**Vertical take-off sample courier**

**Who and why**
- A university flying club flies medical-sample retrieval missions. The aircraft flies to a remote site, a person there hands over one sample, and the aircraft brings it home.
- The club builds and repairs the aircraft in its own workshop. It needs two a year.

**Product**
- A VTOL fixed-wing quadplane drone: separate rotors lift it, and a wing carries it in cruise.

**Mission**
- Payload: one closed tube, 20 mm diameter by 100 mm, up to 100 g. An untrained person loads it without tools, in a compartment that opens and shuts on command.
- 60 km in total, within one hour of flight.
- Two vertical take-offs and two landings, about one minute each.
- All propulsion stops at the remote site and restarts there without ground equipment.

**Limits**
- Take-off mass: 20 kg at most.
- Ready to fly, it fits a 3.2 m square.
- It comes apart with hand tools for a van bay 2.0 m long and 1.4 m wide.

**Loads and environment**
- 2.5 g in flight; a level touchdown at 2 g.
- Level ground with grass up to 100 mm high.
- Dry weather only.

**Safety**
- If one lift motor fails in hover, the aircraft still comes down under control.
- One press of a red button stops all propulsion. Flight controls and radio stay on.
- That button is at least 300 mm from any running lift rotor.

# The design

**What the aircraft weighs, and what that asks for**

My mass budget is 14 kg. A first tally of the pieces comes to about 15.5 kg dry, still to be weighed. With 1.4 litres of petrol (1.0 kg) that makes 16.5 kg, or 162 N, so I size on that.

Sixty kilometres at 25 m/s takes 40 minutes. The wing has 0.34 m² between the booms, 0.32 m² outside them and 0.01 m² in the tips: 0.67 m². At 25 m/s it needs a lift coefficient of 162 / (383 × 0.67) = 0.63, which is comfortable against roughly 1.2 at the stall.

**Petrol for distance, batteries for lift**

With an assumed lift-to-drag ratio of 8, drag is 20.25 N. That is 506 W, or 844 W at the shaft with a 60% propeller.

- All-electric cruise needs 844 / 0.85 × 0.667 h = 662 Wh, so 5.3 kg of packs at 156 Wh/kg and 80% discharge. That replaces 3.0 kg of engine, starter with its pack, ignition and full tank. The aircraft grows to about 19 kg, the drag and the packs grow with it, and the sum settles at about 20 kg, with no margin left.
- A 40 cm³ two-stroke twin gives 3.3 kW. Its 20 x 8 propeller advances 203 mm a turn, so 25 m/s needs more than 7,400 rpm. At 8,500 rpm, 844 W is 0.95 N m, against 3 N m rated.

Petrol wins. An electric starter on its own 3S pack restarts the engine at the remote site.

**Eight rotors on two booms**

Four single rotors would be lighter, but one dead motor leaves a corner without lift. Eight rotors side by side need more arms. I stack them in four counter-rotating pairs, with 108 mm between propellers.

The engine pushes from the pod's rear, so a central tail boom is in its way. Two booms, 1,200 mm apart, carry rotors, packs, legs and an H-tail. The pusher's tips pass about 140 mm from the rear rotor discs.

The centre of mass should lie about 151 mm behind the leading edge, so the rear rotors carry (151 + 538) / 1,219 = 57%. A rear pair lifts 46 N. Its ideal power is 46^1.5 / √(2 × 1.225 × 0.203) = 442 W; at 60% efficiency that is 370 W a motor. At 63 rev/s this is 0.93 N m, against 0.8 rated and 1.3 peak. The rear motors hover above their rating. The maker must confirm that torque for one-minute legs, or they need to be larger.

With the motors at 85%, all eight draw about 2.9 kW. Four 6S packs hold 400 Wh, and 80% of that lasts 6.6 minutes against the four needed. Each pack feeds one front and one rear motor, so the uneven load is shared.

**Booms, saddles and legs**

The booms are carbon tube, 25 mm with a 1 mm wall. A level 2 g touchdown puts 81 N on each leg. At the rear saddle, 941 mm away, that is 76 N m. With the pin hole deducted, stress is 76,000 × 12.5 / 4,990 = 190 MPa, and about three times that at the hole's edge, or more if most fibres run lengthwise. The tube's strength there isn't known yet; it decides whether the wall must be thicker.

Milled 6061-T6 saddles are pinned and bonded on the booms, so the alignment survives unbolting. The printed PETG elbows have beads running round the boom. The feet are turned from PA6.

**A wing without moulds**

Moulded laminate needs a mould for every skin, which two aircraft a year don't repay. I use 1.2 mm plywood skins, rolled to shape over laser-cut ribs and webs, and closed by cedar edges into torsion boxes.

The main spar is an 18 mm carbon tube. Outside the pod, lift per g gives 35 N × 0.25 m + 40 N × 0.88 m = 44 N m. The boom's motors, propellers, controllers and packs relieve 13.6 N m. At 2.5 g, 76 N m remain: 76,000 × 9 / 1,936 = 353 MPa if the main spar works alone.

The outer panels plug on through bent 6061-T6 joiners. At 2.5 g these see 40 × 0.36 × 2.5 = 36 N m, or 130 MPa. A dowel in a chordwise slot sets incidence.

**Surfaces and sample hatch**

Eight identical servos, rated 0.6 N m, mean one spare type. With an assumed hinge-moment coefficient of 0.2, an aileron at 30 m/s and full throw needs about 551 Pa × 0.035 m² × 0.05 m × 0.2 = 0.19 N m. The elevators and rudders are shorter with the same chord. Arms and horns match, so the ratio is one to one.

A plain hinge inside the opening, just under the lid, would turn the hatch's near edge down into the pod's corner. A four-bar linkage lifts that edge clear and keeps the pivots inside. Two magnets hold the hatch shut with 4 N. Breaking them free takes 4 N × 0.136 m × 0.62 = 0.34 N m at the servo.

**The pod: starter and ignition away from the petrol**

The pod is four PA12 bays and a nose, powder-printed. Each bay is fitted out on the bench, then bonded on spigots; the nose is screwed on. Plywood frames and trays carry the equipment.

The starter stands in a closed well and the ignition sits outside behind the firewall, so neither shares air with the tank. Silicone mounts carry the engine. The autopilot stands on four soft dampers: 2 N/mm under 53 g gives 31 Hz, half the hover frequency.

**Power, signals and the stop button**

Each lift pack has a solid-state switch, and each controller a 60 A fuse. The controllers sit in open air on the booms, which dry weather permits. Two nose packs feed logic and servos separately, and each gives the autopilot a supply.

The stop button's three contacts hold the pack switches on. Pressing it cuts lift, starter, ignition and hatch; radio and flight servos stay live. One loom runs through each wing root to a plug on its boom. Fuel, filler and vent hoses run aft of the tank, and the vent discharges outside.

**Building it and taking it apart**

Spars and tank go into the wing bay first, then the other bays. The centre ribs are bonded on the spars, and the skins close last. Outer panels, booms and tail follow; propellers come last.

For transport, the leads are unplugged and the cable ties across the joints cut. Then eight M4 bolts free the outer panels and booms. Two M3 bolts and two hose clamps free the tail. The tank lifts out through the top opening.

**Check against the brief**

- Tube of 20 × 100 mm, 100 g, loaded by hand: met; it snaps into foam in a holder 110 mm long inside. The hatch opens and shuts on command, with 0.34 of the servo's 0.6 N m.
- 60 km in an hour: 40 minutes at 25 m/s. At 0.6 kg/kWh a full tank lasts about two hours. To be tested.
- Four vertical legs: energy met on paper; rear motor temperature to be tested.
- Restart on site: starter and pack are on board; to be tested.
- 20 kg: met at an estimated 16.5 kg, though over my own budget.
- 3.2 m square: met, 2.83 × 2.14 m.
- Van bay: each piece fits; the longest is a boom at 1.79 m, the widest about 1.25 m. That all six stow together isn't shown: it takes a packing plan and the bay's height.
- Grass of 100 mm: met with the airframe unloaded. All propellers clear it, the pusher lowest at 126 mm, and the fins and rudders end 108 mm above the ground. Ending 30 mm lower would give about 6% more rudder, but stand them 22 mm deep in the grass. Whether booms and wing flex by more than the pusher's spare 26 mm at touchdown has to be worked out.
- 2.5 g: to be proved by loading the wing, since the spar root is highly stressed.
- Level 2 g touchdown: to be tested. Touching on the rear feet first is the weak case: 81 N at 1.0 m twists each wing half by 81 N m, a couple of about 1,000 N on spars 78 mm apart. I don't trust the root ribs with that. Before release they must be thickened, or the skins tied to the pod, and the joint calculated.
- Motor failure: at the full 46 N, the remaining rear motor would need about 870 W of its 1,000 W and roughly its peak torque. That would leave no torque to steer the descent with, so the autopilot must be set (the model has no such setting yet) to answer by taking 8 N each off that corner and its diagonal, and adding 8 N to each of the other two. The lone motor then needs 1.3 × 38 / 46 = 1.07 N m, and the other rear motors 0.93 × 54 / 46 = 1.09 N m each. The four front motors cancel the yaw with 0.27 N m each, which takes the busiest to 0.93 × 43 / 46 + 0.27 = 1.14 N m. About 12% of the peak is left for steering, on an assumed rotor efficiency. The aircraft may still sink; to be tested.
- Stop button: contacts and supplies met by layout; about 345 mm in plan from the nearest blade tip, met.
- Dry weather: met.
- Two a year: met; nothing needs a mould. Building and repair in the club's workshop: open until the club says whether it can powder-print, laser-cut and mill, or buys those parts in.

The centre of mass lies further aft than usual. It must be checked on scales before any flight, and lie ahead of the neutral point, which I have yet to calculate.

design.py (build123d, millimetres) builds the pieces and their assembly, and ends with product, the parts list, where each made piece names the folder of its shop programs. Its other words: bodies: what moves as one, the first standing still; joins: how the copies of a body hold; joints: a tree, each at 0 in the pose drawn; loops: pins that close a linkage; cables: drawn only; order: each copy with the way it comes from, and how far; show: about six seconds of the product at work; yearly: how many are made in a year; spec: the ratings, loads, sizes and flows of such a product; drives: what moves each axis; tools: tool points with their payload; balances: it walks, flies, swims or balances. Part 1 of 5:

FILE: design.py
"""Twin-boom VTOL quadplane: eight lift rotors in coaxial pairs, a petrol pusher, an H-tail and a sample hatch.
x runs along the left wing, y aft from the leading edge at the booms, z up from the floor."""

import functools
import math

from build123d import *


CUT = Mode.SUBTRACT
FOOTED = (Align.CENTER, Align.CENTER, Align.MIN)
GLUE = 0.15  # bond line
SLIP = 0.3  # play of a printed socket, on the diameter
FIT = 0.1  # play of a drilled, bored or milled one
LEAD_IN = 0.5  # chamfer at the mouth of a socket
PLY = 3
CLEAR = {2: 2.2, 2.2: 2.4, 2.9: 3.1, 3: 3.4, 4: 4.5, 5: 5.5}  # clearance holes
PILOT = {2.2: 1.7, 2.9: 2.3}  # pilot holes of thread-forming screws
WASHER = {3: (7, 0.5, 1.9), 4: (9, 0.8, 2.35), 5: (15, 1.2, 4.85)}  # outside, thickness, width of the ring: ISO 7089, and ISO 7093 in M5

# Booms, legs and feet
BOOM_X, BOOM_Z = 600, 324
BOOM_D, BOOM_WALL, BOOM_FRONT, BOOM_REAR = 25, 1, -837, 943  # its rear end, inside the tail boom
TAIL_BOOM_D, TAIL_BOOM_FRONT, TAIL_BOOM_REAR = 27, 793, 1083
TAIL_PLAY, TAIL_SLIT, TAIL_BOLT_Y, TAIL_STOP_L = 0.2, (1.5, 35), 890, 10  # the tail's telescoping joint, its cross bolt and its stop ring
LOCATOR_D, LOCATOR_HOLE, LOCATOR_L, STATION_PIN_L = 3, 3.1, 10, 45  # ISO 2338 pins that place and clock all that sits on a boom
HOSE_CLAMP_W, HOSE_CLAMP_T = 8, 0.7
ELBOW_D, ELBOW_L, ELBOW_DROP, ELBOW_LUG_W, ELBOW_LUG_H, ELBOW_SLIT = 36, 60, 44, 16, 25, 2
PINCH_Y, PINCH_Z, PINCH_POCKET = (20, 50), 18.5, 2.5
LEG_D, LEG_Y, LEG_TOP = 14, -824, 308
REAR_LEG_D, REAR_LEG_Y, REAR_LEG_TOP = 12, 1106, 314
FOOT_D, FOOT_NECK, FOOT_H, FOOT_EDGE, FOOT_FLOOR = 40, 20, 36, 6, 12

# Lift stations
STATION_Y = (-538, 681)
CLAMP_W, CLAMP_T, CLAMP_H, CLAMP_GAP, CLAMP_Y, CLAMP_BOLT_X = 44, 8, 25, 0.3, 36, 17.5
PLATE_T, PLATE_HOLE = 1.9, 14
MOTOR_D, MOTOR_BASE_D, MOTOR_H, MOTOR_SHAFT, MOTOR_HUB = 69, 66, 24, 6, 22
MOTOR_PCD, MOTOR_TAP = 25, 6  # motor base: four M3 on a 25 circle
MOTOR_BAND, MOTOR_STACK, STATOR_D, MOTOR_SLOTS, MOTOR_POLES = (7, 18), (9, 17), 60, 24, 28  # stator and magnets
MOTOR_BEARING, MOTOR_BEARING_Z = (6, 15, 5), (2, 14)  # 696
PROP_PILOT, PROP_SCREWS = 4, 12  # propeller seat: 4 mm pilot, two M3 at 12
PROP_HUB_D, PROP_HUB_H, PROP_CAP_D, PROP_CAP_T = 20, 6, 18, 1.9
BLADE_SECTION = [(0, 0), (0.03, 0.4), (0.13, 0.8), (0.32, 1), (0.55, 0.88), (0.8, 0.5), (1, 0)]
# radius, chord, middle of the chord ahead of the axis, blade angle, thickness
LIFT_BLADE = [(4, 15, 0, 0, 3.6), (22, 19, 0, 4, 3.6), (40, 29, -3, 10, 3.6), (65, 44, -7, 17, 4), (95, 47, -7, 14, 3.6), (140, 42, -5, 10, 3),
              (190, 34, -3, 7, 2.4), (235, 25, -1, 6, 1.8), (249, 20, -1, 5.5, 1.4), (254, 12, -1, 5.5, 1)]
# side, station, upper or lower, sense seen from above, heading of the blades from +y toward +x
ROTORS = [(1, 0, 1, -1, -3), (1, 0, -1, 1, -6), (1, 1, 1, 1, -28), (1, 1, -1, -1, -3),
          (-1, 0, 1, 1, 36), (-1, 0, -1, -1, 16), (-1, 1, 1, -1, 16), (-1, 1, -1, 1, 1)]

# Speed controllers and lift batteries
ESC_Y, ESC_SPAN, ESC_SCREW_Z = (-231, 357), 118, 13
HOLDER_W, HOLDER_T, HOLDER_TOP, HOLDER_BOTTOM = 40, 12, 18, 26
HOLDER_WAY, HOLDER_WAY_Z = (10, 6), -18  # for the tail's lead
ESC_BOARD, ESC_SINK, ESC_SINK_Y, ESC_Z = (1.6, 130, 36), (11, 82, 34), 12, -7
CRADLE_Y, CRADLE_D, CRADLE_W, CRADLE_TOP, CRADLE_SCREW_Z = (-78, 80), 42, 42, 17, (-30, -54)
CHEEK_T, CHEEK_TOP, CHEEK_H = PLY, -22, 40
PACK, PACK_Y, STRAP_Y, STRAP_W, STRAP_T = (48, 140, 48), 1, (-42, 32), 20, 1.2
PLUG, PLUG_AT, BALANCE, BALANCE_AT = (21, 40, 10), (48, -150, -72), (18, 8, 4), (62, -118, -56)  # XT90 and JST-XH
FUSE, FUSE_BODY, FRONT_FUSE_AT, REAR_FUSE_AT = (5, 41, 12), (8, 16, 12), (6.5, -112, -32), (6.5, 125, -41)  # ISO 8820-5 SF30
PACK_SWITCH, PACK_SWITCH_Y = (30, 48, 10), -5  # behind the cheek, between the straps
BOOM_PLUG, BOOM_PLUG_Y, BOOM_PLUG_DROOP = (10, 24, 12), 124, 42  # tied to the boom, that far round from its inboard side
SERVO_PLUG, AILERON_PLUG_AT, TAIL_PLUG_AT = (4, 28, 8), (71, 150, -22), (-15.6, 930, 0)
TIE_BACK, TIE_LOBE, TIE_W = 130, 15, 3.6
LEAD_TIE_Y, LEAD_TIE_GAP = (845, 985), 3.8
BOOM_TIES = ((215, 90), (440, 90), (770, 0))  # of the tail's lead: y, and how far round from the inboard side it lies

# Wing. Its chord plane is z = 0 of the airframe, which stands nose up by PITCH
PITCH, WING_Z, DIHEDRAL = 1.7, 353, 4.5
SKIN, SKIN_RIM = 1.2, GLUE / 2
NOSE_STRIP, NOSE_LAP = 7, 6  # the cedar leading edge, and its laps under both skins
WEDGE_Y = (236, 255)  # the strip that closes the centre wing's trailing edge
COMB_T, CENTRE_COMB_Y, OUTER_COMB_Y, COMB_Z = 2, (42, 146), 122, 4  # spanwise webs, halved into the ribs at COMB_Z
HINGE_Y, HINGE_Z, HINGE_GAP = 215, 3, 1
SURFACE_CHORD, SURFACE_HALF, SURFACE_NOSE, SURFACE_SHOULDER, SURFACE_TAIL = 50, 5.5, (0.5, 2.4), 3, 0.8
REAR_HALF, WEB_DEPTH = 5.7, 8
TRAILING_Y = HINGE_Y + SURFACE_CHORD
WING_REAR = (HINGE_Y - HINGE_GAP, REAR_HALF + HINGE_Z, REAR_HALF - HINGE_Z)
# along the span, leading edge, nose radius, crown, belly, rear edge, its height above and below the chord
CENTRE_ROWS = [(83, -34, 4.5, 23, 9, *WING_REAR), (599.5, 2, 4, 20, 8, *WING_REAR)]
OUTER_ROWS = [(2, 2, 4, 20, 8, *WING_REAR), (760, 110, 2.4, 13, 5, *WING_REAR)]
TIP_ROWS = [(0, 1, 1), (18, 0.95, 0.97), (36, 0.81, 0.86), (50, 0.58, 0.64), (58, 0.3, 0.36)]  # beyond the skin, share of chord, of thickness
TIP_ABOUT, TIP_PLUG = 196, 6
SPAR, REAR_SPAR, TIP_SPAR = (18, 108, 6), (10, 186, 3.5), (10, 133, 3.5)  # diameter, y, z
SPAR_WALL, SPAR_END, SOCKET_SPAN, TIP_SPAR_SPAN = 1, 3, (3, 253), (135, 645)
JOINER_D, JOINER_WALL, JOINER_LEG, JOINER_R = 15.875, 2.1, 140, 100
DOWEL_D, DOWEL_IN, DOWEL_OUT, DOWEL_FLOAT = 7.9, 35, 15, 0.8  # its slot forgives that much pitch error each way
DOWEL_SLEEVE = 13.2  # round that slot, which runs down in it by the dihedral
CENTRE_RIB_X, OUTER_RIB_X = (85, 205, 325, 445), (140, 400, 520, 640)
LEAD_HOLE, WING_EXIT, AILERON_EXIT, STAB_EXIT = (14, 86, 5), (582, 92), (70, 150), (560, -58)  # ways of the leads
AILERON_SPAN, AILERON_HORN, AILERON_HINGES = (58, 759), 290, (110, 350, 700)
BOLT_X, BOLT_Y, BOLT_L = 33, (52, 165), (65, 60)
PAD, PAD_T, PAD_SEATS = (22, 12), 2, ((371, 374), (365.5, 368.5))  # seats of the inner and outer pad, front and rear
SADDLE_W, SADDLE_T, SADDLE_H, SADDLE_EAR = 86, 12, 17.5, 6

# Tail. The tailplane's y counts from its hinge line
ELEVATOR_Y, ELEVATOR_Z, STAB_HALF = 1166, 324, 581.5
STAB_ROWS = [(x, -105, 3, 8.5, 8.5, -HINGE_GAP, REAR_HALF, REAR_HALF) for x in (-STAB_HALF, STAB_HALF)]
STAB_SPARS, STAB_SPAR_END, STAB_RIB_X = ((8, -78, 0), (8, -21, 0)), 604, (0, 145, 430, 578)
ELEVATOR_SPAN, ELEVATOR_HINGES = (1, 578), (-230, -50, 50, 230)
FIN_FOOT, FIN_SPLIT, FIN_TOP, FIN_WALL = 108, 345, 590, 1  # the fin ends above the grass, and is joined above the boom
RUDDER_Y, RUDDER_SWEEP, RUDDER_HORN, RUDDER_HINGES = 1131.2, 13.5, 181, (19, 159, 299, 449)
FIN_STATIONS = [(FIN_FOOT, 1066, 3.2, 8.5), (BOOM_Z, 1040, 4.5, 11), (FIN_TOP, 1205, 2, 6.4)]  # height, leading edge, nose radius, half thickness
SOCKET_D, SOCKET_FRONT, SOCKET_TAIL = 31, 1036, 1160
FIN_PEG_D, FIN_PEG_H, FIN_PEG_Y, FIN_PEG_FLOAT = 7, 14, (1100, 1150), 0.5  # the rear peg's slot forgives that much pitch error each way

# Servo linkages: arm and horn are alike, so each surface turns as far as its servo
ARM, LINK, RUDDER_DROP = 16, 42, 19
SERVO_CASE, SERVO_NOSE, SERVO_NECK = (35, 30, 10), 6, 3  # 10 mm wing servo
SERVO_LUG_X, SERVO_LUG_T, SERVO_LUG_Y, SERVO_MOUNT_T = -10, 2, (-27, 9), 5
CARRIER, CARRIER_T, CARRIER_DROP, CARRIER_SLOT = (60, 46), 2, 5.2, (34, 4)  # the plate that a servo is screwed on
CARRIER_SCREW_X, CARRIER_RIB_T, CARRIER_BOSS = (-43, 8.5), 4, (8, 9)
HORN_T, HORN_SCREW_Y, BACKPLATE_H = 2, 11, 7
CLEVIS_L, CLEVIS_W, CLEVIS_THREAD, CLEVIS_PIN, CLEVIS_GRIP = 15, 5, 5, 1.5, 0.04
HINGE_D, HINGE_SHANK, HINGE_HOLE = 4, 12, 4.1  # 4 mm hinge points

# Pod
POD_W, POD_H, POD_R, POD_Z, POD_WALL = 150, 156, 14, 42, 1.5
POD_TOP, POD_BELLY = POD_Z + POD_H / 2, POD_Z - POD_H / 2
NOSE_Y, SEAMS, POD_END = -558, (-353, -190, -13, 215), 320
NOSE_ROWS = [(0, 0.05), (25, 0.27), (60, 0.53), (100, 0.75), (140, 0.91), (170, 0.98), (191, 1)]  # behind the tip, share of the pod's section
SPIGOT_L, SPIGOT_WALL = 14, 1.4
SEAM_SCREW_Z, INSERT = (-12, 94), (4, 4)  # the nose's screws, and their M3 heat-set inserts
BELLY_SCREW_X, DRAIN_D, DRAIN_Y = 40, 5, (190, 304)
FAIRING = [(74.5, 8, 318, -20), (77, 3.2, 300, -10), (82.4, 0, TRAILING_Y, 0)]  # x, swell, end of its tail in y and z
WINDOW, WINDOW_AT, WINDOW_HOLES = (112, 68), (-267, 58), (106, 76)
WINDOW_REBATE, WINDOW_REBATE_DEPTH = (124, 86), 0.5
SIDE_COVERS = [((-115, 21.5), (140, 77)), ((90, 65.5), (200, 63))]  # flush in the left side of sample bay and wing bay: middle and size in y and z
SIDE_SCREW_INSET, SIDE_LEDGE, SIDE_DOUBLER = 6.5, 11, 2.5
OPENING_W, OPENINGS = 100, ((-338, -207), (-2, 195), (228, 304))
PANEL_W, PANEL_T, COVER_T, PANEL_Y, COVER_Y, COVER_SCREW_X = 122, 1.52, 0.76, (-351, -193), (-23, 318), 55
PANEL_SCREW_Y, COVER_SCREW_Y = (-332, -220), (4, 186, 300)
FRAME_Y, FRAME_TOP, FRAME_BAND = (-346.5, -206, -29, 199), 110, 15
FIREWALL_T, LONGERON = 6, 2.5
DECK_Z, SHELF_Z, TRAY_Z, FLOOR_Z, TANK_FLOOR_Z = 0, 46, 86, -18, 25  # undersides
DECK_FRONT, TAB_W, TAB_X = -462, 20, 40
PITOT_D, PITOT_OUT, PITOT_IN = 4, 60, 36
STOP_AT, GNSS_AT, RESTART_AT, ARMING_AT, FILLER_AT = (-27, -314), (-34, -250), (21, -224), (26, -329), (-23, 262)
BUTTON_THREAD, ARMING_THREAD, LEGEND = 22, 7, (60, 1)  # 22 mm panel buttons, IEC 60947
STOP_TRAVEL, BUTTON_TRAVEL = 3, 1.5
STOP_DEPTH, RESTART_DEPTH, ARMING_DEPTH, FILLER_DEPTH, FILLER_THREAD = 40, 18, 14, 12, 12  # under the panel
MASTER_AT, MASTER_THREAD, MASTER_DEPTH = (54, -250), 16, 24  # on the shelf, behind the side window
LAMP_X, LAMP_Y, LAMPS, LAMP_PITCH = 20, -280, 6, 10
LAMP_BOARD, LAMP_BOARD_X, LAMP_SCREWS, LAMP_SPACER, LAMP_SOCKET_X = (38, 64), 29, ((42, -304), (42, -256)), 3, 38
SAFETY_BOARD, SAFETY_AT, SAFETY_SCREWS, SAFETY_SPACER, BOARD_T, BOARD_R = (110, 62), (0, -308), (100, 52), 6, 1.6, 2
# the safety board's sockets: x, y, height
SAFETY_PORTS = {"logic pack": (-36, -24, 11), "stop": (-17, -24, 7), "starter": (3, -24, 7), "ignition": (19, -24, 7), "servo pack": (36, -24, 11),
                "right wing": (-30, -13, 10), "outputs": (0, -13, 10), "left wing": (30, -13, 10), "throttle": (49, -10, 7),
                "supply 1": (-40, 6, 7), "computer": (-28, 6, 7), "bus": (-14.5, 6, 6), "lamps": (2.5, 6, 6), "hatch": (17.5, 6, 7), "supply 2": (38, 6, 7)}
SIGNAL_PLUG, LOOM_PLUG, XH_PITCH = (9, 5, 8), (18, 5, 8), 2.5
AUTOPILOT, AUTOPILOT_AT, DAMPER_GRID, DAMPER_H = (50, 82, 16), (8, -252), (56, 70), 12
COMPUTER, COMPUTER_AT = (90, 58, 26), (0, -241)
CAMERA, CAMERA_AT, RANGER, RANGER_AT = (38, 38, 16), (0, -250), (42, 18, 11), (0, -150)
NOSE_PACK, NOSE_PACK_Y, NOSE_STRAP_Y = (24, 104, 34), -406, (-432, -384)  # two side by side, for the logic and for the servos
NOSE_PLUG, NOSE_PLUG_AT = (10, 24, 5.2), [(50, -304, 62), (50, -316, 62)]  # XT30, upright behind the side window
NOSE_BALANCE, NOSE_BALANCE_AT = (10, 8, 4), [(62, -290, 78), (62, -290, 70)]  # JST-XH, behind the side window
LINE_FUSE, NOSE_FUSE_Y, IGNITION_FUSE_AT = (6, 24, 12), -408, (-18, -80)  # mini blade fuses in holders, taped on the nose packs and the radio floor
STARTER_PACK, STARTER_PACK_AT, STARTER_STRAP_Y = (36, 106, 27), (-42, -116), (-152, -84)
STARTER_PLUG, STARTER_PLUG_AT, STARTER_SLOT_Y = (8, 26, 16), (-16, -140), -172.5  # XT60
STARTER_BALANCE, STARTER_BALANCE_AT, STARTER_SWITCH_AT = (12, 8, 4), (-34, -46, 108), (-44, -150)
SAMPLE, SAMPLE_AT, SAMPLE_BOX = (20, 100), (10, -108), (40, 114, 20)
SAMPLE_WALL, FINGER_W = 2, 30
LINER_T, LINER_H, LINER_FLOOR, LINER_Y = 15, 22, 3, 36  # cradles of soft polyethylene foam, 30 kg/m3
LINER_GRIP, LINER_SQUEEZE, LINER_MOUTH = 0.25, 1, 24  # squeeze a side as the tube lies and as it passes the throat, and the lead-in's width
TANK, TANK_Y, TANK_STRAP_Y, STOPPER_L = (98, 172, 88), 87, (40, 130), 12  # it lifts out through the top opening
RADIO, RADIO_AT, RECEIVER, RECEIVER_AT = (34, 58, 14), (46, -140), (26, 46, 14), (46, -70)
STARTER_DRIVER, STARTER_DRIVER_AT, AIRSPEED, AIRSPEED_AT = (32, 56, 12), (-44, -76), (16, 24, 10), (42, -388)
IGNITION, IGNITION_Y, IGNITION_SHELF, IGNITION_SHELF_Z = (70, 52, 24), 351, (104, 62), -28  # outside, under the engine
KILL_SWITCH, KILL_SWITCH_AT = (20, 34, 10), (-56, 30)  # outside on the firewall
STARTER_L, WELL_D, WELL_L, WELL_FLANGE = 76, 46, 52, (56, 2)  # the starter stands in a closed well, which opens only to the outside air
STARTER_HOLE, IGNITION_HOLE, FUEL_HOLE, VENT_HOLE, GROMMET = (-56, -8), (-56, 66), (24, 104), (56, -8), (8.4, 12, 14)  # in the firewall
FIREWALL_HOLES = [STARTER_HOLE, IGNITION_HOLE, FUEL_HOLE, VENT_HOLE]

# Sample hatch: a four-bar linkage, given shut as x, z
HATCH_T, HATCH_EDGE, HATCH_Y, HATCH_LIFT, HATCH_LIP, HATCH_CORNER = 0.76, 64, (-187, -30), 0.3, 3, 2.5
CRANK_PIVOT, CRANK_PIN, ROCKER_PIVOT, ROCKER_PIN = (64, 101), (36, 113), (51, 97), (14, 101)
HATCH_OPEN, HATCH_FULL = 99, 150
HATCH_ARM_Y, HATCH_ARM_T, HATCH_ARM_H, HATCH_BOLT_X = (-175, -45), 6, 11, (0, 28)
LINK_T, LINK_GAP, PIN_D, PIN_EDGE, PIN_HEAD = 3, 0.4, 3, 0.3, (5.5, 1)
CATCH_X, CATCH_Y, STRIKER_H = -55, (-177, -43), 3  # a steel screw head under each free corner of the hatch
MAGNET, MAGNET_GAP = (6, 3), 0.7  # each pulls about 2 N: together twice the suction in flight, and half of what the servo lifts

# Cruise drive, with y from the engine's mounting face
STANDOFF_D, STANDOFF_L, STANDOFF_EDGE, ENGINE_BOLTS = 14, 10, 0.3, 52  # four M5
ISOLATOR_D, ISOLATOR_L, ISOLATOR_STUD, ISOLATOR_TAP = 20, 15, 18, 6
ENGINE_GAP = ISOLATOR_L + STANDOFF_L
CYLINDER_Y, SILENCER_X, SILENCER_Z, CARB_Y, CARB_Z = (66, 54), 53, 54, 43, 79
CAP_ELBOW = ((110, 0, 0), (108, 18, -7))
PUSHER_Y, PUSHER_HUB_D, PUSHER_HUB_H, PUSHER_PILOT, PUSHER_PCD, PUSHER_LEAN = 136, 40, 18, 10, 24, 25
PUSHER_WASHER_T, PUSHER_WASHER_EDGE = 4, 1
PUSHER_BLADE = [(10, 24, 0, 30, 8), (40, 30, 0, 36, 10), (75, 39, 0, 25, 7), (120, 39, 0, 16, 5.5), (170, 33, 0, 11, 4), (215, 24, 0, 9, 3),
                (242, 16, 0, 8, 2), (254, 8, 0, 8, 1.2)]
THROTTLE_X, THROTTLE_LINK, THROTTLE_DROP, THROTTLE_SWING = -29, 100, 20, 37


def sin(angle):
    return math.sin(math.radians(angle))


def cos(angle):
    return math.cos(math.radians(angle))


def tan(angle):
    return math.tan(math.radians(angle))


def mix(a, b, share):
    return tuple(u + (v - u) * share for u, v in zip(a, b))


def heading(a, b):
    return math.degrees(math.atan2(b[1] - a[1], b[0] - a[0]))


def polar(centre, radius, angle):
    return centre[0] + radius * cos(angle), centre[1] + radius * sin(angle)


CRANK_R, ROCKER_R, COUPLER = math.dist(CRANK_PIVOT, CRANK_PIN), math.dist(ROCKER_PIVOT, ROCKER_PIN), math.dist(CRANK_PIN, ROCKER_PIN)
OPEN_CRANK_PIN = polar(CRANK_PIVOT, CRANK_R, heading(CRANK_PIVOT, CRANK_PIN) - HATCH_OPEN)
OPEN_REACH = math.dist(ROCKER_PIVOT, OPEN_CRANK_PIN)
OPEN_ROCKER_PIN = polar(ROCKER_PIVOT, ROCKER_R, heading(ROCKER_PIVOT, OPEN_CRANK_PIN) + math.degrees(math.acos((ROCKER_R**2 + OPEN_REACH**2 - COUPLER**2) / (2 * ROCKER_R * OPEN_REACH))))
HATCH_TILT = heading(ROCKER_PIN, CRANK_PIN) - heading(OPEN_ROCKER_PIN, OPEN_CRANK_PIN)
LINK_OFFSET = HATCH_ARM_T / 2 + LINK_GAP + LINK_T / 2
SERVO_MIDDLE, CARRIER_X = sum(SERVO_LUG_Y) / 2, sum(CARRIER_SCREW_X) / 2
AILERON_DROOP = math.degrees(math.asin(HINGE_Z / SURFACE_CHORD))
RUDDER_L = (FIN_TOP - FIN_FOOT) / cos(RUDDER_SWEEP)
FIN_ROWS = [(z, lead, nose, half, half, RUDDER_Y + (z - FIN_FOOT) * tan(RUDDER_SWEEP) - HINGE_GAP, REAR_HALF, REAR_HALF) for z, lead, nose, half in FIN_STATIONS]

# Frames of the main groups; those of one side are the left ones
AIRFRAME = Pos(0, 0, WING_Z) * Rot(-PITCH, 0, 0)
OUTER = AIRFRAME * Pos(BOOM_X, 0, SPAR[2]) * Rot(0, -DIHEDRAL, 0) * Pos(0, 0, -SPAR[2])
BOOM = Pos(BOOM_X, 0, BOOM_Z)
STAB = Pos(0, ELEVATOR_Y, ELEVATOR_Z)
FIN = Pos(BOOM_X, 0, 0)
RUDDER_LINE = Location(Plane((0, RUDDER_Y, FIN_FOOT), (0, sin(RUDDER_SWEEP), cos(RUDDER_SWEEP)), (-1, 0, 0)))
ENGINE = AIRFRAME * Pos(0, POD_END + ENGINE_GAP, POD_Z)
HATCH_SERVO = Location(Plane((CRANK_PIVOT[0], HATCH_ARM_Y[0] + LINK_OFFSET, CRANK_PIVOT[1]), (0, -1, 0), (-1, 0, 0)))
ALONG_X, ALONG_Y, FORWARD, OVER = Rot(0, 90, 0), Rot(-90, 0, 0), Rot(90, 0, 0), Rot(180, 0, 0)  # turn z to +x, +y, -y, -z
ROLLED, TURNED = Rot(0, 180, 0), Rot(0, 0, 180)


def servo_seat(link, drop):
    """Where a servo's axis lies from the axis that it works: link away, and drop toward the horn's side."""
    return Pos(0, -math.sqrt(link**2 - drop**2), -drop)


RUDDER_SERVO = RUDDER_LINE * Pos(RUDDER_HORN, 0, 0) * servo_seat(LINK, -RUDDER_DROP)
THROTTLE = Pos(THROTTLE_X, POD_END + ENGINE_GAP + CARB_Y, POD_Z + CARB_Z)


# Features and sections that several pieces share

def rod(diameter, start, end, mode=Mode.ADD):
    """A round boss or hole between two points."""
    way = Vector(end) - Vector(start)
    with Locations(Plane(start, z_dir=way)):
        Cylinder(diameter / 2, way.length, align=FOOTED, mode=mode)


def socket(diameter, mouth, end, through=False):
    """A bore with a lead-in at its mouth, or at both ends."""
    rod(diameter, mouth, end, CUT)
    for start, toward in ((mouth, end), (end, mouth))[:1 + through]:
        with Locations(Plane(start, z_dir=Vector(toward) - Vector(start))):
            Cone(diameter / 2 + LEAD_IN, diameter / 2, LEAD_IN, align=FOOTED, mode=CUT)


def block(xs, ys, zs, mode=Mode.ADD):
    """A box between two values on each axis."""
    with Locations(Vector(*(sum(span) / 2 for span in (xs, ys, zs)))):
        Box(*(abs(span[1] - span[0]) for span in (xs, ys, zs)), mode=mode)


def across(y):
    """The plane across the aircraft at y, in which a sketch's coordinates are x and z."""
    return Plane.XZ.offset(-y)


def half_section(points, plane=Plane.XZ):
    with BuildSketch(plane) as section:
        Polygon(*points, align=None)
    return section.sketch


def window_face(length, width):
    """A routed window: a slot, or with round corners if it is wide."""
    with BuildSketch() as window:
        if min(length, width) < 20:
            SlotOverall(max(length, width), min(length, width), rotation=90 * (width > length))
        else:
            RectangleRounded(length, width, 4)
    return window.sketch


def foil(row, side, wall, start=0, stop=None):
    """One face of an aerofoil as (y, z), from start to stop behind the leading edge, or to the rear edge; wall moves it inward."""
    _, lead, nose, crown, belly, rear, top, bottom = row
    high, end = (crown, top) if side > 0 else (belly, bottom)
    full, blunt = (high - 0.4 * end) / 0.38, math.sqrt(2 * nose * (rear - lead))
    first, last = (math.sqrt(back / (rear - lead)) for back in (start, stop or rear - lead))

    def point(t):
        return Vector(lead + (rear - lead) * t * t, t * t * end + t * (1 - t * t) * (full + (blunt - full) * (1 - t * t) ** 8))

    points = []
    for k in range(15):
        t = first + (last - first) * k / 14
        way = (point(t + 1e-6) - point(t)).normalized()
        moved = point(t) + Vector(way.Y, -way.X) * wall
        points.append((moved.X if stop or k < 14 else rear, side * moved.Y))
    return points


def foil_at(rows, x, side, wall=0, start=0):
    """That face at x, on the straight lines between two rows."""
    share = (x - rows[0][0]) / (rows[1][0] - rows[0][0])
    return [mix(a, b, share) for a, b in zip(*(foil(row, side, wall, start) for row in rows[:2]))]


def height_at(points, y):
    return next(mix(a, b, (y - a[0]) / (b[0] - a[0]))[1] for a, b in zip(points, points[1:]) if a[0] <= y <= b[0])


def foil_height(rows, x, y, side, wall=0):
    return height_at(foil_at(rows, x, side, wall), y)


def wedge_height(y, side):
    """The bond line inside the flat rear part of a centre skin."""
    return height_at([foil(CENTRE_ROWS[0], side, SKIN + GLUE)[-1], (TRAILING_Y, side * (SKIN_RIM - GLUE))], y)


def curve(points):
    """A spline that passes its points at even steps, so that sections of one loft match point for point."""
    return Edge.make_spline([Vector(point) for point in points], parameters=list(range(len(points))))


def foil_face(plane, upper, lower, tail=()):
    with BuildSketch(plane) as section:
        with BuildLine():
            add(curve([*lower[:0:-1], *upper]))
            Polyline(upper[-1], *tail, lower[-1])
        make_face()
    return section.sketch


def skin_face(rows, x, side, closed):
    """The section of a skin, from the leading edge's shoulder; a closed one runs on to the trailing edge."""
    outer, inner = (foil_at(rows, x, side, wall, NOSE_STRIP) for wall in (0, SKIN))
    tail = [(TRAILING_Y, side * (SKIN_RIM + SKIN)), (TRAILING_Y, side * SKIN_RIM)] if closed else []
    with BuildSketch(Plane.YZ.offset(x)) as section:
        with BuildLine():
            add([curve(outer), curve(inner)])
            Polyline(outer[-1], *tail, inner[-1])
            Line(inner[0], outer[0])
        make_face()
    return section.sketch


def rib_face(rows, x, thickness, plane, tubes=(), windows=(), combs=()):
    """A rib at x inside the skins and edge strips, with holes for tubes (diameter, y, z), windows (y0, y1, z, height) and notches for combs (y)."""
    upper, lower = (foil_at(rows, x + thickness / 2, side, SKIN + GLUE) for side in (1, -1))
    closed = rows is CENTRE_ROWS
    tail = [(WEDGE_Y[0] - GLUE, wedge_height(WEDGE_Y[0] - GLUE, side)) for side in (1, -1)] if closed else []
    with BuildSketch(plane) as section:
        add(foil_face(Plane.XY, upper, lower, tail))
        with Locations((foil_at(rows, x + thickness / 2, 1)[0][0], 0)):
            Rectangle(2 * (NOSE_STRIP + NOSE_LAP + FIT / 2), 60, mode=CUT)
        if not closed:
            with Locations((upper[-1][0], 0)):
                Rectangle(2 * (WEB_DEPTH + GLUE), 60, mode=CUT)
        for diameter, y, z in tubes:
            with Locations((y, z)):
                Circle((diameter + SLIP) / 2, mode=CUT)
        for y0, y1, z, height in windows:
            with Locations(((y0 + y1) / 2, z)):
                SlotOverall(y1 - y0, height, mode=CUT)
        for y in combs:
            with Locations((y, COMB_Z - GLUE)):
                Rectangle(COMB_T + 2 * GLUE, 60, align=(Align.CENTER, Align.MIN), mode=CUT)
    return section.sketch


def mirrored(piece):
    with BuildPart() as other:
        add(piece)
        mirror(about=Plane.YZ, mode=Mode.REPLACE)
    return other.part


# Wing

CARRIER_WINDOW = [side + 1.2 for side in CARRIER]


def post_place(outer, station, frame):
    """The foot of a wing bolt's post, upright on its saddle, in the frame of its panel."""
    return frame.inverse() * BOOM * Pos(BOLT_X if outer else -BOLT_X, BOLT_Y[station], SADDLE_H)


def post_height(outer, station):
    return PAD_SEATS[station][outer] - BOOM_Z - SADDLE_H


def skin_windows(outer, side):
    """Routed openings of a wing skin as (x, y, length in x, length in y): posts, servo carrier, lead exit."""
    rows, frame = (OUTER_ROWS, OUTER) if outer else (CENTRE_ROWS, AIRFRAME)
    windows = []
    for station in (0, 1):
        post = Plane(post_place(outer, station, frame))
        spot = post.origin + post.z_dir * (foil_height(rows, post.origin.X, post.origin.Y, side) - post.origin.Z)
        windows.append((round(spot.X, 1), round(spot.Y, 1), PAD[0] + 1.2, PAD[1] + 1.2))
    if side < 0:
        windows += [(AILERON_HORN + CARRIER_X, HINGE_Y - LINK + SERVO_MIDDLE, *CARRIER_WINDOW), (*AILERON_EXIT, 14, 8)] if outer else [(*WING_EXIT, 13, 18)]
    return windows


def stab_windows(side):
    return [(way * x, *rest) for x, *rest in ((ELEVATOR_X - CARRIER_X, SERVO_MIDDLE - LINK, *CARRIER_WINDOW), (*STAB_EXIT, 14, 8)) for way in (1, -1)] if side < 0 else []


def skin_plan(panel, side):
    return {"centre": (CENTRE_ROWS, skin_windows(0, side)), "outer": (OUTER_ROWS, skin_windows(1, side)), "stab": (STAB_ROWS, stab_windows(side))}[panel]


@functools.cache
def skin(panel, side):
    rows, windows = skin_plan(panel, side)
    with BuildPart() as shell:
        loft([skin_face(rows, row[0], side, panel == "centre") for row in rows], ruled=True)
        for x, y, length, width in windows:
            with BuildSketch():
                with Locations((x, y)):
                    add(window_face(length, width))
            extrude(amount=40 * side, mode=CUT)
    return shell.part


def make_left_centre_upper_skin():
    return skin("centre", 1)


def make_left_centre_lower_skin():
    return skin("centre", -1)


def make_right_centre_upper_skin():
    return mirrored(skin("centre", 1))


def make_right_centre_lower_skin():
    return mirrored(skin("centre", -1))


def make_left_outer_upper_skin():
    return skin("outer", 1)


def make_left_outer_lower_skin():
    return skin("outer", -1)


def make_right_outer_upper_skin():
    return mirrored(skin("outer", 1))


def make_right_outer_lower_skin():
    return mirrored(skin("outer", -1))


def edge_frame(rows):
    """Along a panel's leading edge, from its root."""
    return Pos(*rows[0][:2], 0) * Rot(0, 0, heading(rows[0], rows[1]))


def edge_section(row, side):
    """Half of a leading edge's section: its nose, and the two ends of its lap."""
    lap = foil(row, side, SKIN + GLUE, NOSE_STRIP - 2, NOSE_STRIP + NOSE_LAP)
    return foil(row, side, 0, 0, NOSE_STRIP - GLUE)[::2], [(row[1] + back, height_at(lap, row[1] + back)) for back in (NOSE_STRIP - GLUE, NOSE_STRIP + NOSE_LAP)]


def leading_edge(rows):
    """The strip that closes a panel's nose; both skins are bonded on its laps."""
    with BuildPart() as edge:
        for row in rows:
            (upper, upper_lap), (lower, lower_lap) = edge_section(row, 1), edge_section(row, -1)
            add(foil_face(Plane(edge_frame(rows).inverse() * Plane.YZ.offset(row[0]).location), upper, lower, [*upper_lap, *lower_lap[::-1]]))
        loft(ruled=True)
    return edge.part


def make_left_centre_leading_edge():
    return leading_edge(CENTRE_ROWS)


def make_right_centre_leading_edge():
    return mirrored(leading_edge(CENTRE_ROWS))


def make_left_outer_leading_edge():
    return leading_edge(OUTER_ROWS)


def make_right_outer_leading_edge():
    return mirrored(leading_edge(OUTER_ROWS))


def rib(rows, x, tubes, windows, combs=(), thickness=PLY):
    with BuildPart() as plate:
        extrude(rib_face(rows, x, thickness, Plane.YZ, tubes, windows, combs), amount=thickness / 2, both=True)
    return plate.part


def make_centre_rib(number):
    return rib(CENTRE_ROWS, CENTRE_RIB_X[number], (SPAR, REAR_SPAR, LEAD_HOLE), [(14, 35, 4, 12), (49, 73, 5, 14), (123, 139, 5.5, 12), (153, 175, 5, 10)], CENTRE_COMB_Y)


def make_outer_rib(number):
    x = OUTER_RIB_X[number]
    if x < SOCKET_SPAN[1]:
        return rib(OUTER_ROWS, x, (SPAR, TIP_SPAR, LEAD_HOLE), [(148, 190, 4, 8)], [OUTER_COMB_Y])
    return rib(OUTER_ROWS, x, (TIP_SPAR,), [(148, 190, 4, 7)], [OUTER_COMB_Y])


def comb(rows, y, span, ribs):
    """A web from skin to skin at y, which keeps them from buckling; it drops into the notches of the ribs (x, thickness)."""
    xs = [span[0] + (span[1] - span[0]) * k / 4 for k in range(5)]
    top, bottom = ([(x, side * min(side * foil_height(rows, x, y + way * COMB_T / 2, side, SKIN + GLUE) for way in (1, -1))) for x in xs] for side in (1, -1))
    with BuildPart() as web:
        with BuildSketch(Plane.XZ):
            Polygon(*bottom, *top[::-1], align=None)
            for x, thickness in ribs:
                with Locations((x, COMB_Z)):
                    Rectangle(thickness + 2 * GLUE, 60, align=(Align.CENTER, Align.MAX), mode=CUT)
        extrude(amount=COMB_T / 2, both=True)
    return web.part


def make_centre_comb(number):
    return comb(CENTRE_ROWS, CENTRE_COMB_Y[number], (CENTRE_RIB_X[0] - PLY / 2, BOOM_X - BOLT_X - PLY / 2 - GLUE), [(x, PLY) for x in CENTRE_RIB_X])


def make_outer_comb():
    ribs = [*((x, PLY) for x in OUTER_RIB_X), *((AILERON_HORN + x, CARRIER_RIB_T) for x in CARRIER_SCREW_X)]
    return comb(OUTER_ROWS, OUTER_COMB_Y, (BOLT_X + PLY / 2 + GLUE, OUTER_RIB_X[-1] + PLY / 2), ribs)


def servo_posts(frame, foot):
    """Two posts ahead of a servo's lugs, which run from 4 mm beyond the servo's axis to z = foot of its frame."""
    for y, way in zip(SERVO_LUG_Y, (-1, 1)):
        with Locations(frame * Pos(SERVO_LUG_X + SERVO_LUG_T + SERVO_MOUNT_T / 2, y, 0)):
            with Locations((0, way * 0.6, (foot - math.copysign(4, foot)) / 2)):
                Box(SERVO_MOUNT_T, 6.6, abs(foot) + 4)
            Cylinder(PILOT[2.2] / 2, SERVO_MOUNT_T, rotation=(0, 90, 0), mode=CUT)


def make_servo_carrier():
    """The plate that a servo comes out on; in wing and tailplane it is also the cover."""
    with BuildPart() as carrier:
        with BuildSketch(Plane.XY.offset(-CARRIER_DROP)):
            with Locations((CARRIER_X, 0)):
                RectangleRounded(*CARRIER, 4)
            SlotOverall(*CARRIER_SLOT, rotation=90, mode=CUT)
            with Locations(*[(x, 0) for x in CARRIER_SCREW_X]):
                Circle((2.9 + SLIP) / 2, mode=CUT)
        extrude(amount=-CARRIER_T)
        servo_posts(Pos(0, -SERVO_MIDDLE, 0), -CARRIER_DROP - CARRIER_T / 2)
    return carrier.part


def carrier_rib(rows, x, tubes, axis, windows=(), combs=()):
    """A rib with a seat and a screw boss for the carrier of a servo whose axis lies at (y, z), and a way for its lead."""
    y, seat, half = axis[0] + SERVO_MIDDLE, axis[1] - CARRIER_DROP, CARRIER_BOSS[0] / 2
    with BuildPart() as mount:
        add(rib(rows, x, tubes, [*windows, (y - 19, y - 5, axis[1] + 0.7, 7)], combs, CARRIER_RIB_T))
        for diameter, *spot in tubes:
            rod(diameter + 2.6, (-half, *spot), (half, *spot))
            socket(diameter + SLIP, (-half, *spot), (half, *spot), True)
        rod(CARRIER_BOSS[0], (0, y, seat), (0, y, seat + CARRIER_BOSS[1]))
        block((-half, half), (y - CARRIER_WINDOW[1] / 2, y + CARRIER_WINDOW[1] / 2), (seat - 10, seat), CUT)
        rod(PILOT[2.9], (0, y, seat), (0, y, seat + CARRIER_BOSS[1]), CUT)
    return mount.part


def make_inner_aileron_rib():
    return carrier_rib(OUTER_ROWS, AILERON_HORN + CARRIER_SCREW_X[0], (SPAR, TIP_SPAR), (HINGE_Y - LINK, HINGE_Z), [(58, 92, 4.5, 11)], [OUTER_COMB_Y])


def make_outer_aileron_rib():
    return carrier_rib(OUTER_ROWS, AILERON_HORN + CARRIER_SCREW_X[1], (TIP_SPAR,), (HINGE_Y - LINK, HINGE_Z), [(68, 114, 4.5, 11)], [OUTER_COMB_Y])


@functools.cache
def joint_block(outer):
    """Two ribs at the wing joint, tied by the spar sleeve, with the posts that the boom's bolts pass through."""
    rows, frame = (OUTER_ROWS, OUTER) if outer else (CENTRE_ROWS, AIRFRAME)
    end, post = (rows[0][0] + 2, BOLT_X) if outer else (rows[1][0] - 2, BOOM_X - BOLT_X)
    low, high = min(end, post) - PLY / 2, max(end, post) + PLY / 2
    with BuildPart() as hardpoint:
        for x in (end, post):
            extrude(rib_face(rows, x, PLY, Plane.YZ.offset(x), (LEAD_HOLE,), [(124, 152, 6, 12)]), amount=PLY / 2, both=True)
        for diameter, y, z in (SPAR, REAR_SPAR):
            rod(diameter + 2.6, (low, y, z), (high, y, z))
        for station, y in enumerate(BOLT_Y):
            block((low, high), (y - 1.5, y + 1.5), (-3, 12))
            with BuildSketch(Plane(post_place(outer, station, frame))):
                SlotOverall(*PAD)
            extrude(amount=post_height(outer, station))
            with Locations(post_place(outer, station, frame)):
                Cylinder(CLEAR[4] / 2, 100, mode=CUT)
        socket(SPAR[0] + SLIP, (low, *SPAR[1:]), (high, *SPAR[1:]), True)
        if outer:
            rod(DOWEL_SLEEVE, (low, *REAR_SPAR[1:]), (high, *REAR_SPAR[1:]))
            mouth = Plane(OUTER.inverse() * AIRFRAME * Pos(BOOM_X, *REAR_SPAR[1:]) * ALONG_X)
            for depth, flare in ((0, 2 * LEAD_IN), (low + 2 * LEAD_IN, 0), (DOWEL_OUT + 1, 0)):  # the dowel sets the incidence, and floats along the chord
                with BuildSketch(mouth.offset(depth)):
                    SlotOverall(DOWEL_D + 2 * (DOWEL_FLOAT + flare), DOWEL_D + SLIP + 2 * flare, rotation=90)
            loft(ruled=True, mode=CUT)
        else:
            socket(REAR_SPAR[0] + SLIP, (low, *REAR_SPAR[1:]), (high, *REAR_SPAR[1:]), True)
    return hardpoint.part


def make_left_centre_block():
    return joint_block(0)


def make_right_centre_block():
    return mirrored(joint_block(0))


def make_left_outer_block():
    return joint_block(1)


def make_right_outer_block():
    return mirrored(joint_block(1))


def tip_face(row, wall):
    beyond, chord, thickness = row
    upper, lower = ([(TIP_ABOUT + (y - TIP_ABOUT) * chord, HINGE_Z + (z - HINGE_Z) * thickness) for y, z in foil(OUTER_ROWS[1], side, wall / thickness)] for side in (1, -1))
    tail = [(TIP_ABOUT + (TRAILING_Y - TIP_ABOUT) * chord, HINGE_Z * (1 - thickness) + way * SURFACE_TAIL) for way in (1, -1)]
    if wall:
        tail = [mix(line[-1], end, 0.55) for line, end in zip((upper, lower), (mix(*tail, 0.5),) * 2)]
    return foil_face(Plane.YZ.offset(beyond + 2 * bool(wall) * (beyond == 0)), upper, lower, tail)


@functools.cache
def make_left_wing_tip():
    with BuildPart() as tip:
        loft([tip_face(row, 0) for row in TIP_ROWS])
        loft([tip_face(row, 1.3) for row in TIP_ROWS[:-1]], mode=CUT)
        extrude(rib_face(OUTER_ROWS, OUTER_ROWS[1][0], 0, Plane.YZ), amount=TIP_PLUG, dir=(-1, 0, 0))
        with BuildSketch(Plane.YZ.offset(-TIP_PLUG)):
            with Locations((165, 3.5)):
                SlotOverall(62, 8)
        extrude(amount=TIP_PLUG + 4, mode=CUT)
    return tip.part


def make_right_wing_tip():
    return mirrored(make_left_wing_tip())


def make_joiner():
    with BuildPart() as tube:
        with BuildLine(Plane.XZ) as path:
            FilletPolyline((-JOINER_LEG, 0), (0, 0), polar((0, 0), JOINER_LEG, DIHEDRAL), radius=JOINER_R)
        with BuildSketch(Plane.YZ.offset(-JOINER_LEG)):
            Circle(JOINER_D / 2)
            Circle(JOINER_D / 2 - JOINER_WALL, mode=CUT)
        sweep(path=path.wire())
        chamfer([end.outer_wire().edge() for end in tube.faces().filter_by(GeomType.PLANE)], LEAD_IN)
    return tube.part


def make_bolt_pad():
    with BuildPart() as pad:
        with BuildSketch():
            RectangleRounded(*PAD, 4)
            Circle(CLEAR[4] / 2, mode=CUT)
        extrude(amount=PAD_T)
    return pad.part


# Control surfaces and rear webs: x is the hinge line

SURFACE_SECTION = [(SURFACE_NOSE[0], -SURFACE_NOSE[1]), (SURFACE_SHOULDER, -SURFACE_HALF), (SURFACE_CHORD, -SURFACE_TAIL),
                   (SURFACE_CHORD, SURFACE_TAIL), (SURFACE_SHOULDER, SURFACE_HALF), SURFACE_NOSE]
WEB_HALF = REAR_HALF - SKIN - GLUE
WING_WEB_SECTION = [(-HINGE_GAP - WEB_DEPTH, -WEB_HALF - 0.2), (-HINGE_GAP, -WEB_HALF), (-HINGE_GAP, WEB_HALF), (-HINGE_GAP - WEB_DEPTH, WEB_HALF + 0.9)]
STAB_WEB_SECTION = [(-HINGE_GAP - WEB_DEPTH, -WEB_HALF - 0.8), (-HINGE_GAP, -WEB_HALF - 0.1), (-HINGE_GAP, WEB_HALF + 0.1), (-HINGE_GAP - WEB_DEPTH, WEB_HALF + 0.8)]
EDGE_SECTION = [(GLUE - HINGE_GAP + SURFACE_HALF * tan(AILERON_DROOP), -SURFACE_HALF), *SURFACE_SECTION[2:4], (GLUE - HINGE_GAP - SURFACE_HALF * tan(AILERON_DROOP), SURFACE_HALF)]
EDGE_SPAN = (OUTER_ROWS[0][0], AILERON_SPAN[0] - 1.5)
ELEVATOR_X, EDGE_X = sum(ELEVATOR_SPAN) / 2, sum(EDGE_SPAN) / 2
CENTRE_MIDDLE, WEDGE_AT = (CENTRE_ROWS[0][0] + CENTRE_ROWS[1][0]) / 2, sum(WEDGE_Y) / 2
WEDGE_SECTION = [(y - WEDGE_AT, round(wedge_height(y, side), 2)) for side in (-1, 1) for y in WEDGE_Y[::-side]]
# section, ends, hinge holes, horn screw, mitre of both ends
STRIPS = {"aileron": (SURFACE_SECTION, AILERON_SPAN, AILERON_HINGES, AILERON_HORN, 0),
          "elevator": (SURFACE_SECTION, [x - ELEVATOR_X for x in ELEVATOR_SPAN], ELEVATOR_HINGES, 0, 0),
          "rudder": (SURFACE_SECTION, (0, RUDDER_L), RUDDER_HINGES, RUDDER_HORN, RUDDER_SWEEP),
          "edge": (EDGE_SECTION, [x - EDGE_X for x in EDGE_SPAN], (), None, 0),
          "wedge": (WEDGE_SECTION, [row[0] - CENTRE_MIDDLE for row in CENTRE_ROWS], (), None, 0),
          "left web": (WING_WEB_SECTION, (OUTER_ROWS[0][0], OUTER_ROWS[1][0]), AILERON_HINGES, None, 0),
          "right web": (WING_WEB_SECTION, (-OUTER_ROWS[1][0], -OUTER_ROWS[0][0]), [-x for x in AILERON_HINGES], None, 0),
          "stab web": (STAB_WEB_SECTION, (-STAB_HALF, STAB_HALF), [way * ELEVATOR_X + x for way in (1, -1) for x in ELEVATOR_HINGES], None, 0)}


def strip(name):
    section, ends, hinges, horn, mitre = STRIPS[name]
    with BuildPart() as stock:
        extrude(half_section(section, Plane.YZ.offset(ends[0] - 20)), amount=ends[1] - ends[0] + 40, dir=(1, 0, 0))
        for x, keep in zip(ends, (Keep.TOP, Keep.BOTTOM)):
            split(bisect_by=Plane((x, 0, 0), z_dir=(cos(mitre), -sin(mitre), 0)), keep=keep)
        for x in hinges:
            rod(HINGE_HOLE, (x, -HINGE_SHANK, 0), (x, HINGE_SHANK + 1, 0), CUT)
        if horn is not None:
            rod(CLEAR[2.9], (horn, HORN_SCREW_Y, -10), (horn, HORN_SCREW_Y, 10), CUT)
    return stock.part


def make_aileron():
    return strip("aileron")


def make_elevator():
    return strip("elevator")


def make_rudder():
    return strip("rudder")


def make_fixed_edge():
    return strip("edge")


def make_trailing_wedge():
    return strip("wedge")


def make_left_wing_web():
    return strip("left web")


def make_right_wing_web():
    return strip("right web")


def make_tailplane_web():
    return strip("stab web")


def surface_half(y):
    return mix(SURFACE_SECTION[4], SURFACE_SECTION[3], (y - SURFACE_SHOULDER) / (SURFACE_CHORD - SURFACE_SHOULDER))[1]


def make_horn():
    front, rear = HORN_SCREW_Y - 6, HORN_SCREW_Y + 9
    with BuildPart() as horn:
        extrude(half_section([(front, -surface_half(front)), (front, -BACKPLATE_H), (rear, -BACKPLATE_H), (rear, -surface_half(rear))], Plane.YZ), amount=5, both=True)
        rod(7, (0, HORN_SCREW_Y, 1 - BACKPLATE_H), (0, HORN_SCREW_Y, -14))
        with BuildSketch(Plane.YZ):
            Polygon((front, 1 - BACKPLATE_H), (-2, 2 - ARM), (1, -2.6 - ARM), (HORN_SCREW_Y, -14), (HORN_SCREW_Y, 1 - BACKPLATE_H), align=None)
            with Locations((0, -ARM)):
                Circle(3)
                Circle((CLEVIS_PIN + FIT) / 2, mode=CUT)
        extrude(amount=HORN_T / 2, both=True)
        rod(PILOT[2.9], (0, HORN_SCREW_Y, 0), (0, HORN_SCREW_Y, -ARM), CUT)
    return horn.part

def make_horn_backplate():
    front, rear = HORN_SCREW_Y - 5, HORN_SCREW_Y + 5
    with BuildPart() as plate:
        extrude(half_section([(front, surface_half(front)), (rear, surface_half(rear)), (rear, BACKPLATE_H), (front, BACKPLATE_H)], Plane.YZ), amount=4, both=True)
        rod(CLEAR[2.9], (0, HORN_SCREW_Y, 0), (0, HORN_SCREW_Y, BACKPLATE_H), CUT)
    return plate.part


# Tail

def make_tailplane_upper_skin():
    return skin("stab", 1)


def make_tailplane_lower_skin():
    return skin("stab", -1)


def make_tailplane_leading_edge():
    return leading_edge(STAB_ROWS)


def make_tailplane_rib():
    return rib(STAB_ROWS, 0, STAB_SPARS, [(-68, -34, 0, 8)])


def make_elevator_rib():
    return carrier_rib(STAB_ROWS, 0, STAB_SPARS, (-LINK, 0))


def fin_face(z, wall=0, frame=Location()):
    rows = FIN_ROWS[:2] if z <= BOOM_Z else FIN_ROWS[1:]
    upper, lower = (foil_at(rows, z, side, wall) for side in (1, -1))
    upper[-1], lower[-1] = ((line[-1][0] - 1.2 * wall, line[-1][1]) for line in (upper, lower))
    return foil_face(Plane(frame * Pos(0, 0, z) * Rot(0, 0, 90)), upper, lower)


def hinge_sockets(frame, stations):
    """Bosses inside a fin's rear wall, bored for the hinge points."""
    for x in stations:
        with Locations(frame * Pos(x, -HINGE_GAP, 0) * Rot(90, 0, 0)):
            Cylinder(HINGE_D, HINGE_SHANK, align=FOOTED)
            Cylinder((HINGE_D + SLIP) / 2, 2 * HINGE_SHANK, mode=CUT)


@functools.cache
def make_left_fin():
    inboard = STAB_HALF + 0.3 - BOOM_X
    seats = [RUDDER_SERVO * Pos(x, SERVO_MIDDLE, -CARRIER_DROP - CARRIER_T) * OVER for x in CARRIER_SCREW_X]
    with BuildPart() as fin:
        loft([fin_face(z) for z in (FIN_FOOT, BOOM_Z, FIN_SPLIT)], ruled=True)
        with Locations(*seats):
            Box(CARRIER_BOSS[0] + 1, CARRIER[1] - 8, 6, align=FOOTED)
        with BuildPart(mode=CUT):  # hollow, but for a web along the leg
            loft([fin_face(z, FIN_WALL) for z in (FIN_FOOT + 2, BOOM_Z, FIN_SPLIT - 2)], ruled=True)
            block((-SOCKET_D, SOCKET_D), (REAR_LEG_Y - 2, REAR_LEG_Y + 2), (FIN_FOOT, BOOM_Z), CUT)
        fairing = [(0, SOCKET_FRONT), (SOCKET_D / 2 - 0.4, SOCKET_FRONT), (SOCKET_D / 2, SOCKET_FRONT + 4), (SOCKET_D / 2, TAIL_BOOM_REAR + 4), (3, SOCKET_TAIL), (0, SOCKET_TAIL)]
        revolve(half_section(fairing, Plane.XY.offset(BOOM_Z)), Axis((0, 0, BOOM_Z), (0, 1, 0)))
        stub = Plane((inboard, ELEVATOR_Y, ELEVATOR_Z), (0, 1, 0), (1, 0, 0))
        extrude(foil_face(stub, foil(STAB_ROWS[0], 1, 0), foil(STAB_ROWS[0], -1, 0)), amount=-inboard + 4, dir=(1, 0, 0))
        rod(REAR_LEG_D + 2.6, (0, REAR_LEG_Y, FIN_FOOT), (0, REAR_LEG_Y, BOOM_Z))
        for y in FIN_PEG_Y:
            rod(FIN_PEG_D, (0, y, BOOM_Z), (0, y, FIN_SPLIT + FIN_PEG_H))
        with Locations(*seats):
            Cylinder(CARRIER_BOSS[0] / 2, CARRIER_BOSS[1], align=FOOTED)
            Cylinder(PILOT[2.9] / 2, CARRIER_BOSS[1], align=FOOTED, mode=CUT)
        hinge_sockets(RUDDER_LINE, RUDDER_HINGES[:2])
        socket(TAIL_BOOM_D + SLIP, (0, SOCKET_FRONT, BOOM_Z), (0, TAIL_BOOM_REAR, BOOM_Z))
        socket(REAR_LEG_D + SLIP, (0, REAR_LEG_Y, FIN_FOOT), (0, REAR_LEG_Y, REAR_LEG_TOP))
        for diameter, y, _ in STAB_SPARS:
            socket(diameter + SLIP, (inboard, ELEVATOR_Y + y, ELEVATOR_Z), (STAB_SPAR_END - BOOM_X, ELEVATOR_Y + y, ELEVATOR_Z))
        rod(7, (0, REAR_LEG_Y - 17, FIN_FOOT), (0, REAR_LEG_Y - 17, FIN_FOOT + 4), CUT)  # powder drains
        rod(7, (0, 1174, FIN_SPLIT - 4), (0, 1174, FIN_SPLIT), CUT)
    return fin.part


def make_right_fin():
    return mirrored(make_left_fin())


def make_fin_top():
    """Built along the rudder's hinge line."""
    frame = RUDDER_LINE.inverse()
    with BuildPart() as fin:
        loft([fin_face(z, 0, frame) for z in (FIN_SPLIT, FIN_TOP)], ruled=True)
        loft([fin_face(z, FIN_WALL, frame) for z in (FIN_SPLIT + 2, FIN_TOP - 2)], ruled=True, mode=CUT)
        with Locations(*[frame * Pos(0, y, FIN_SPLIT) for y in FIN_PEG_Y]):
            Cylinder(FIN_PEG_D / 2 + 2, FIN_PEG_H + 1, align=FOOTED)
        for y in FIN_PEG_Y:
            socket(FIN_PEG_D + SLIP, *((frame * Pos(0, y, FIN_SPLIT + z)).position for z in (0, FIN_PEG_H + 1)))
        with BuildSketch(Plane(frame * Pos(0, FIN_PEG_Y[1], FIN_SPLIT))):
            SlotOverall(FIN_PEG_D + 2 * FIN_PEG_FLOAT, FIN_PEG_D + SLIP, rotation=90)
        extrude(amount=FIN_PEG_H + 1, mode=CUT)
        with Locations(frame * Pos(0, sum(FIN_PEG_Y) / 2, FIN_SPLIT)):  # powder drain
            Cylinder(6, 3, align=FOOTED, mode=CUT)
        hinge_sockets(Location(), RUDDER_HINGES[2:])
    return fin.part
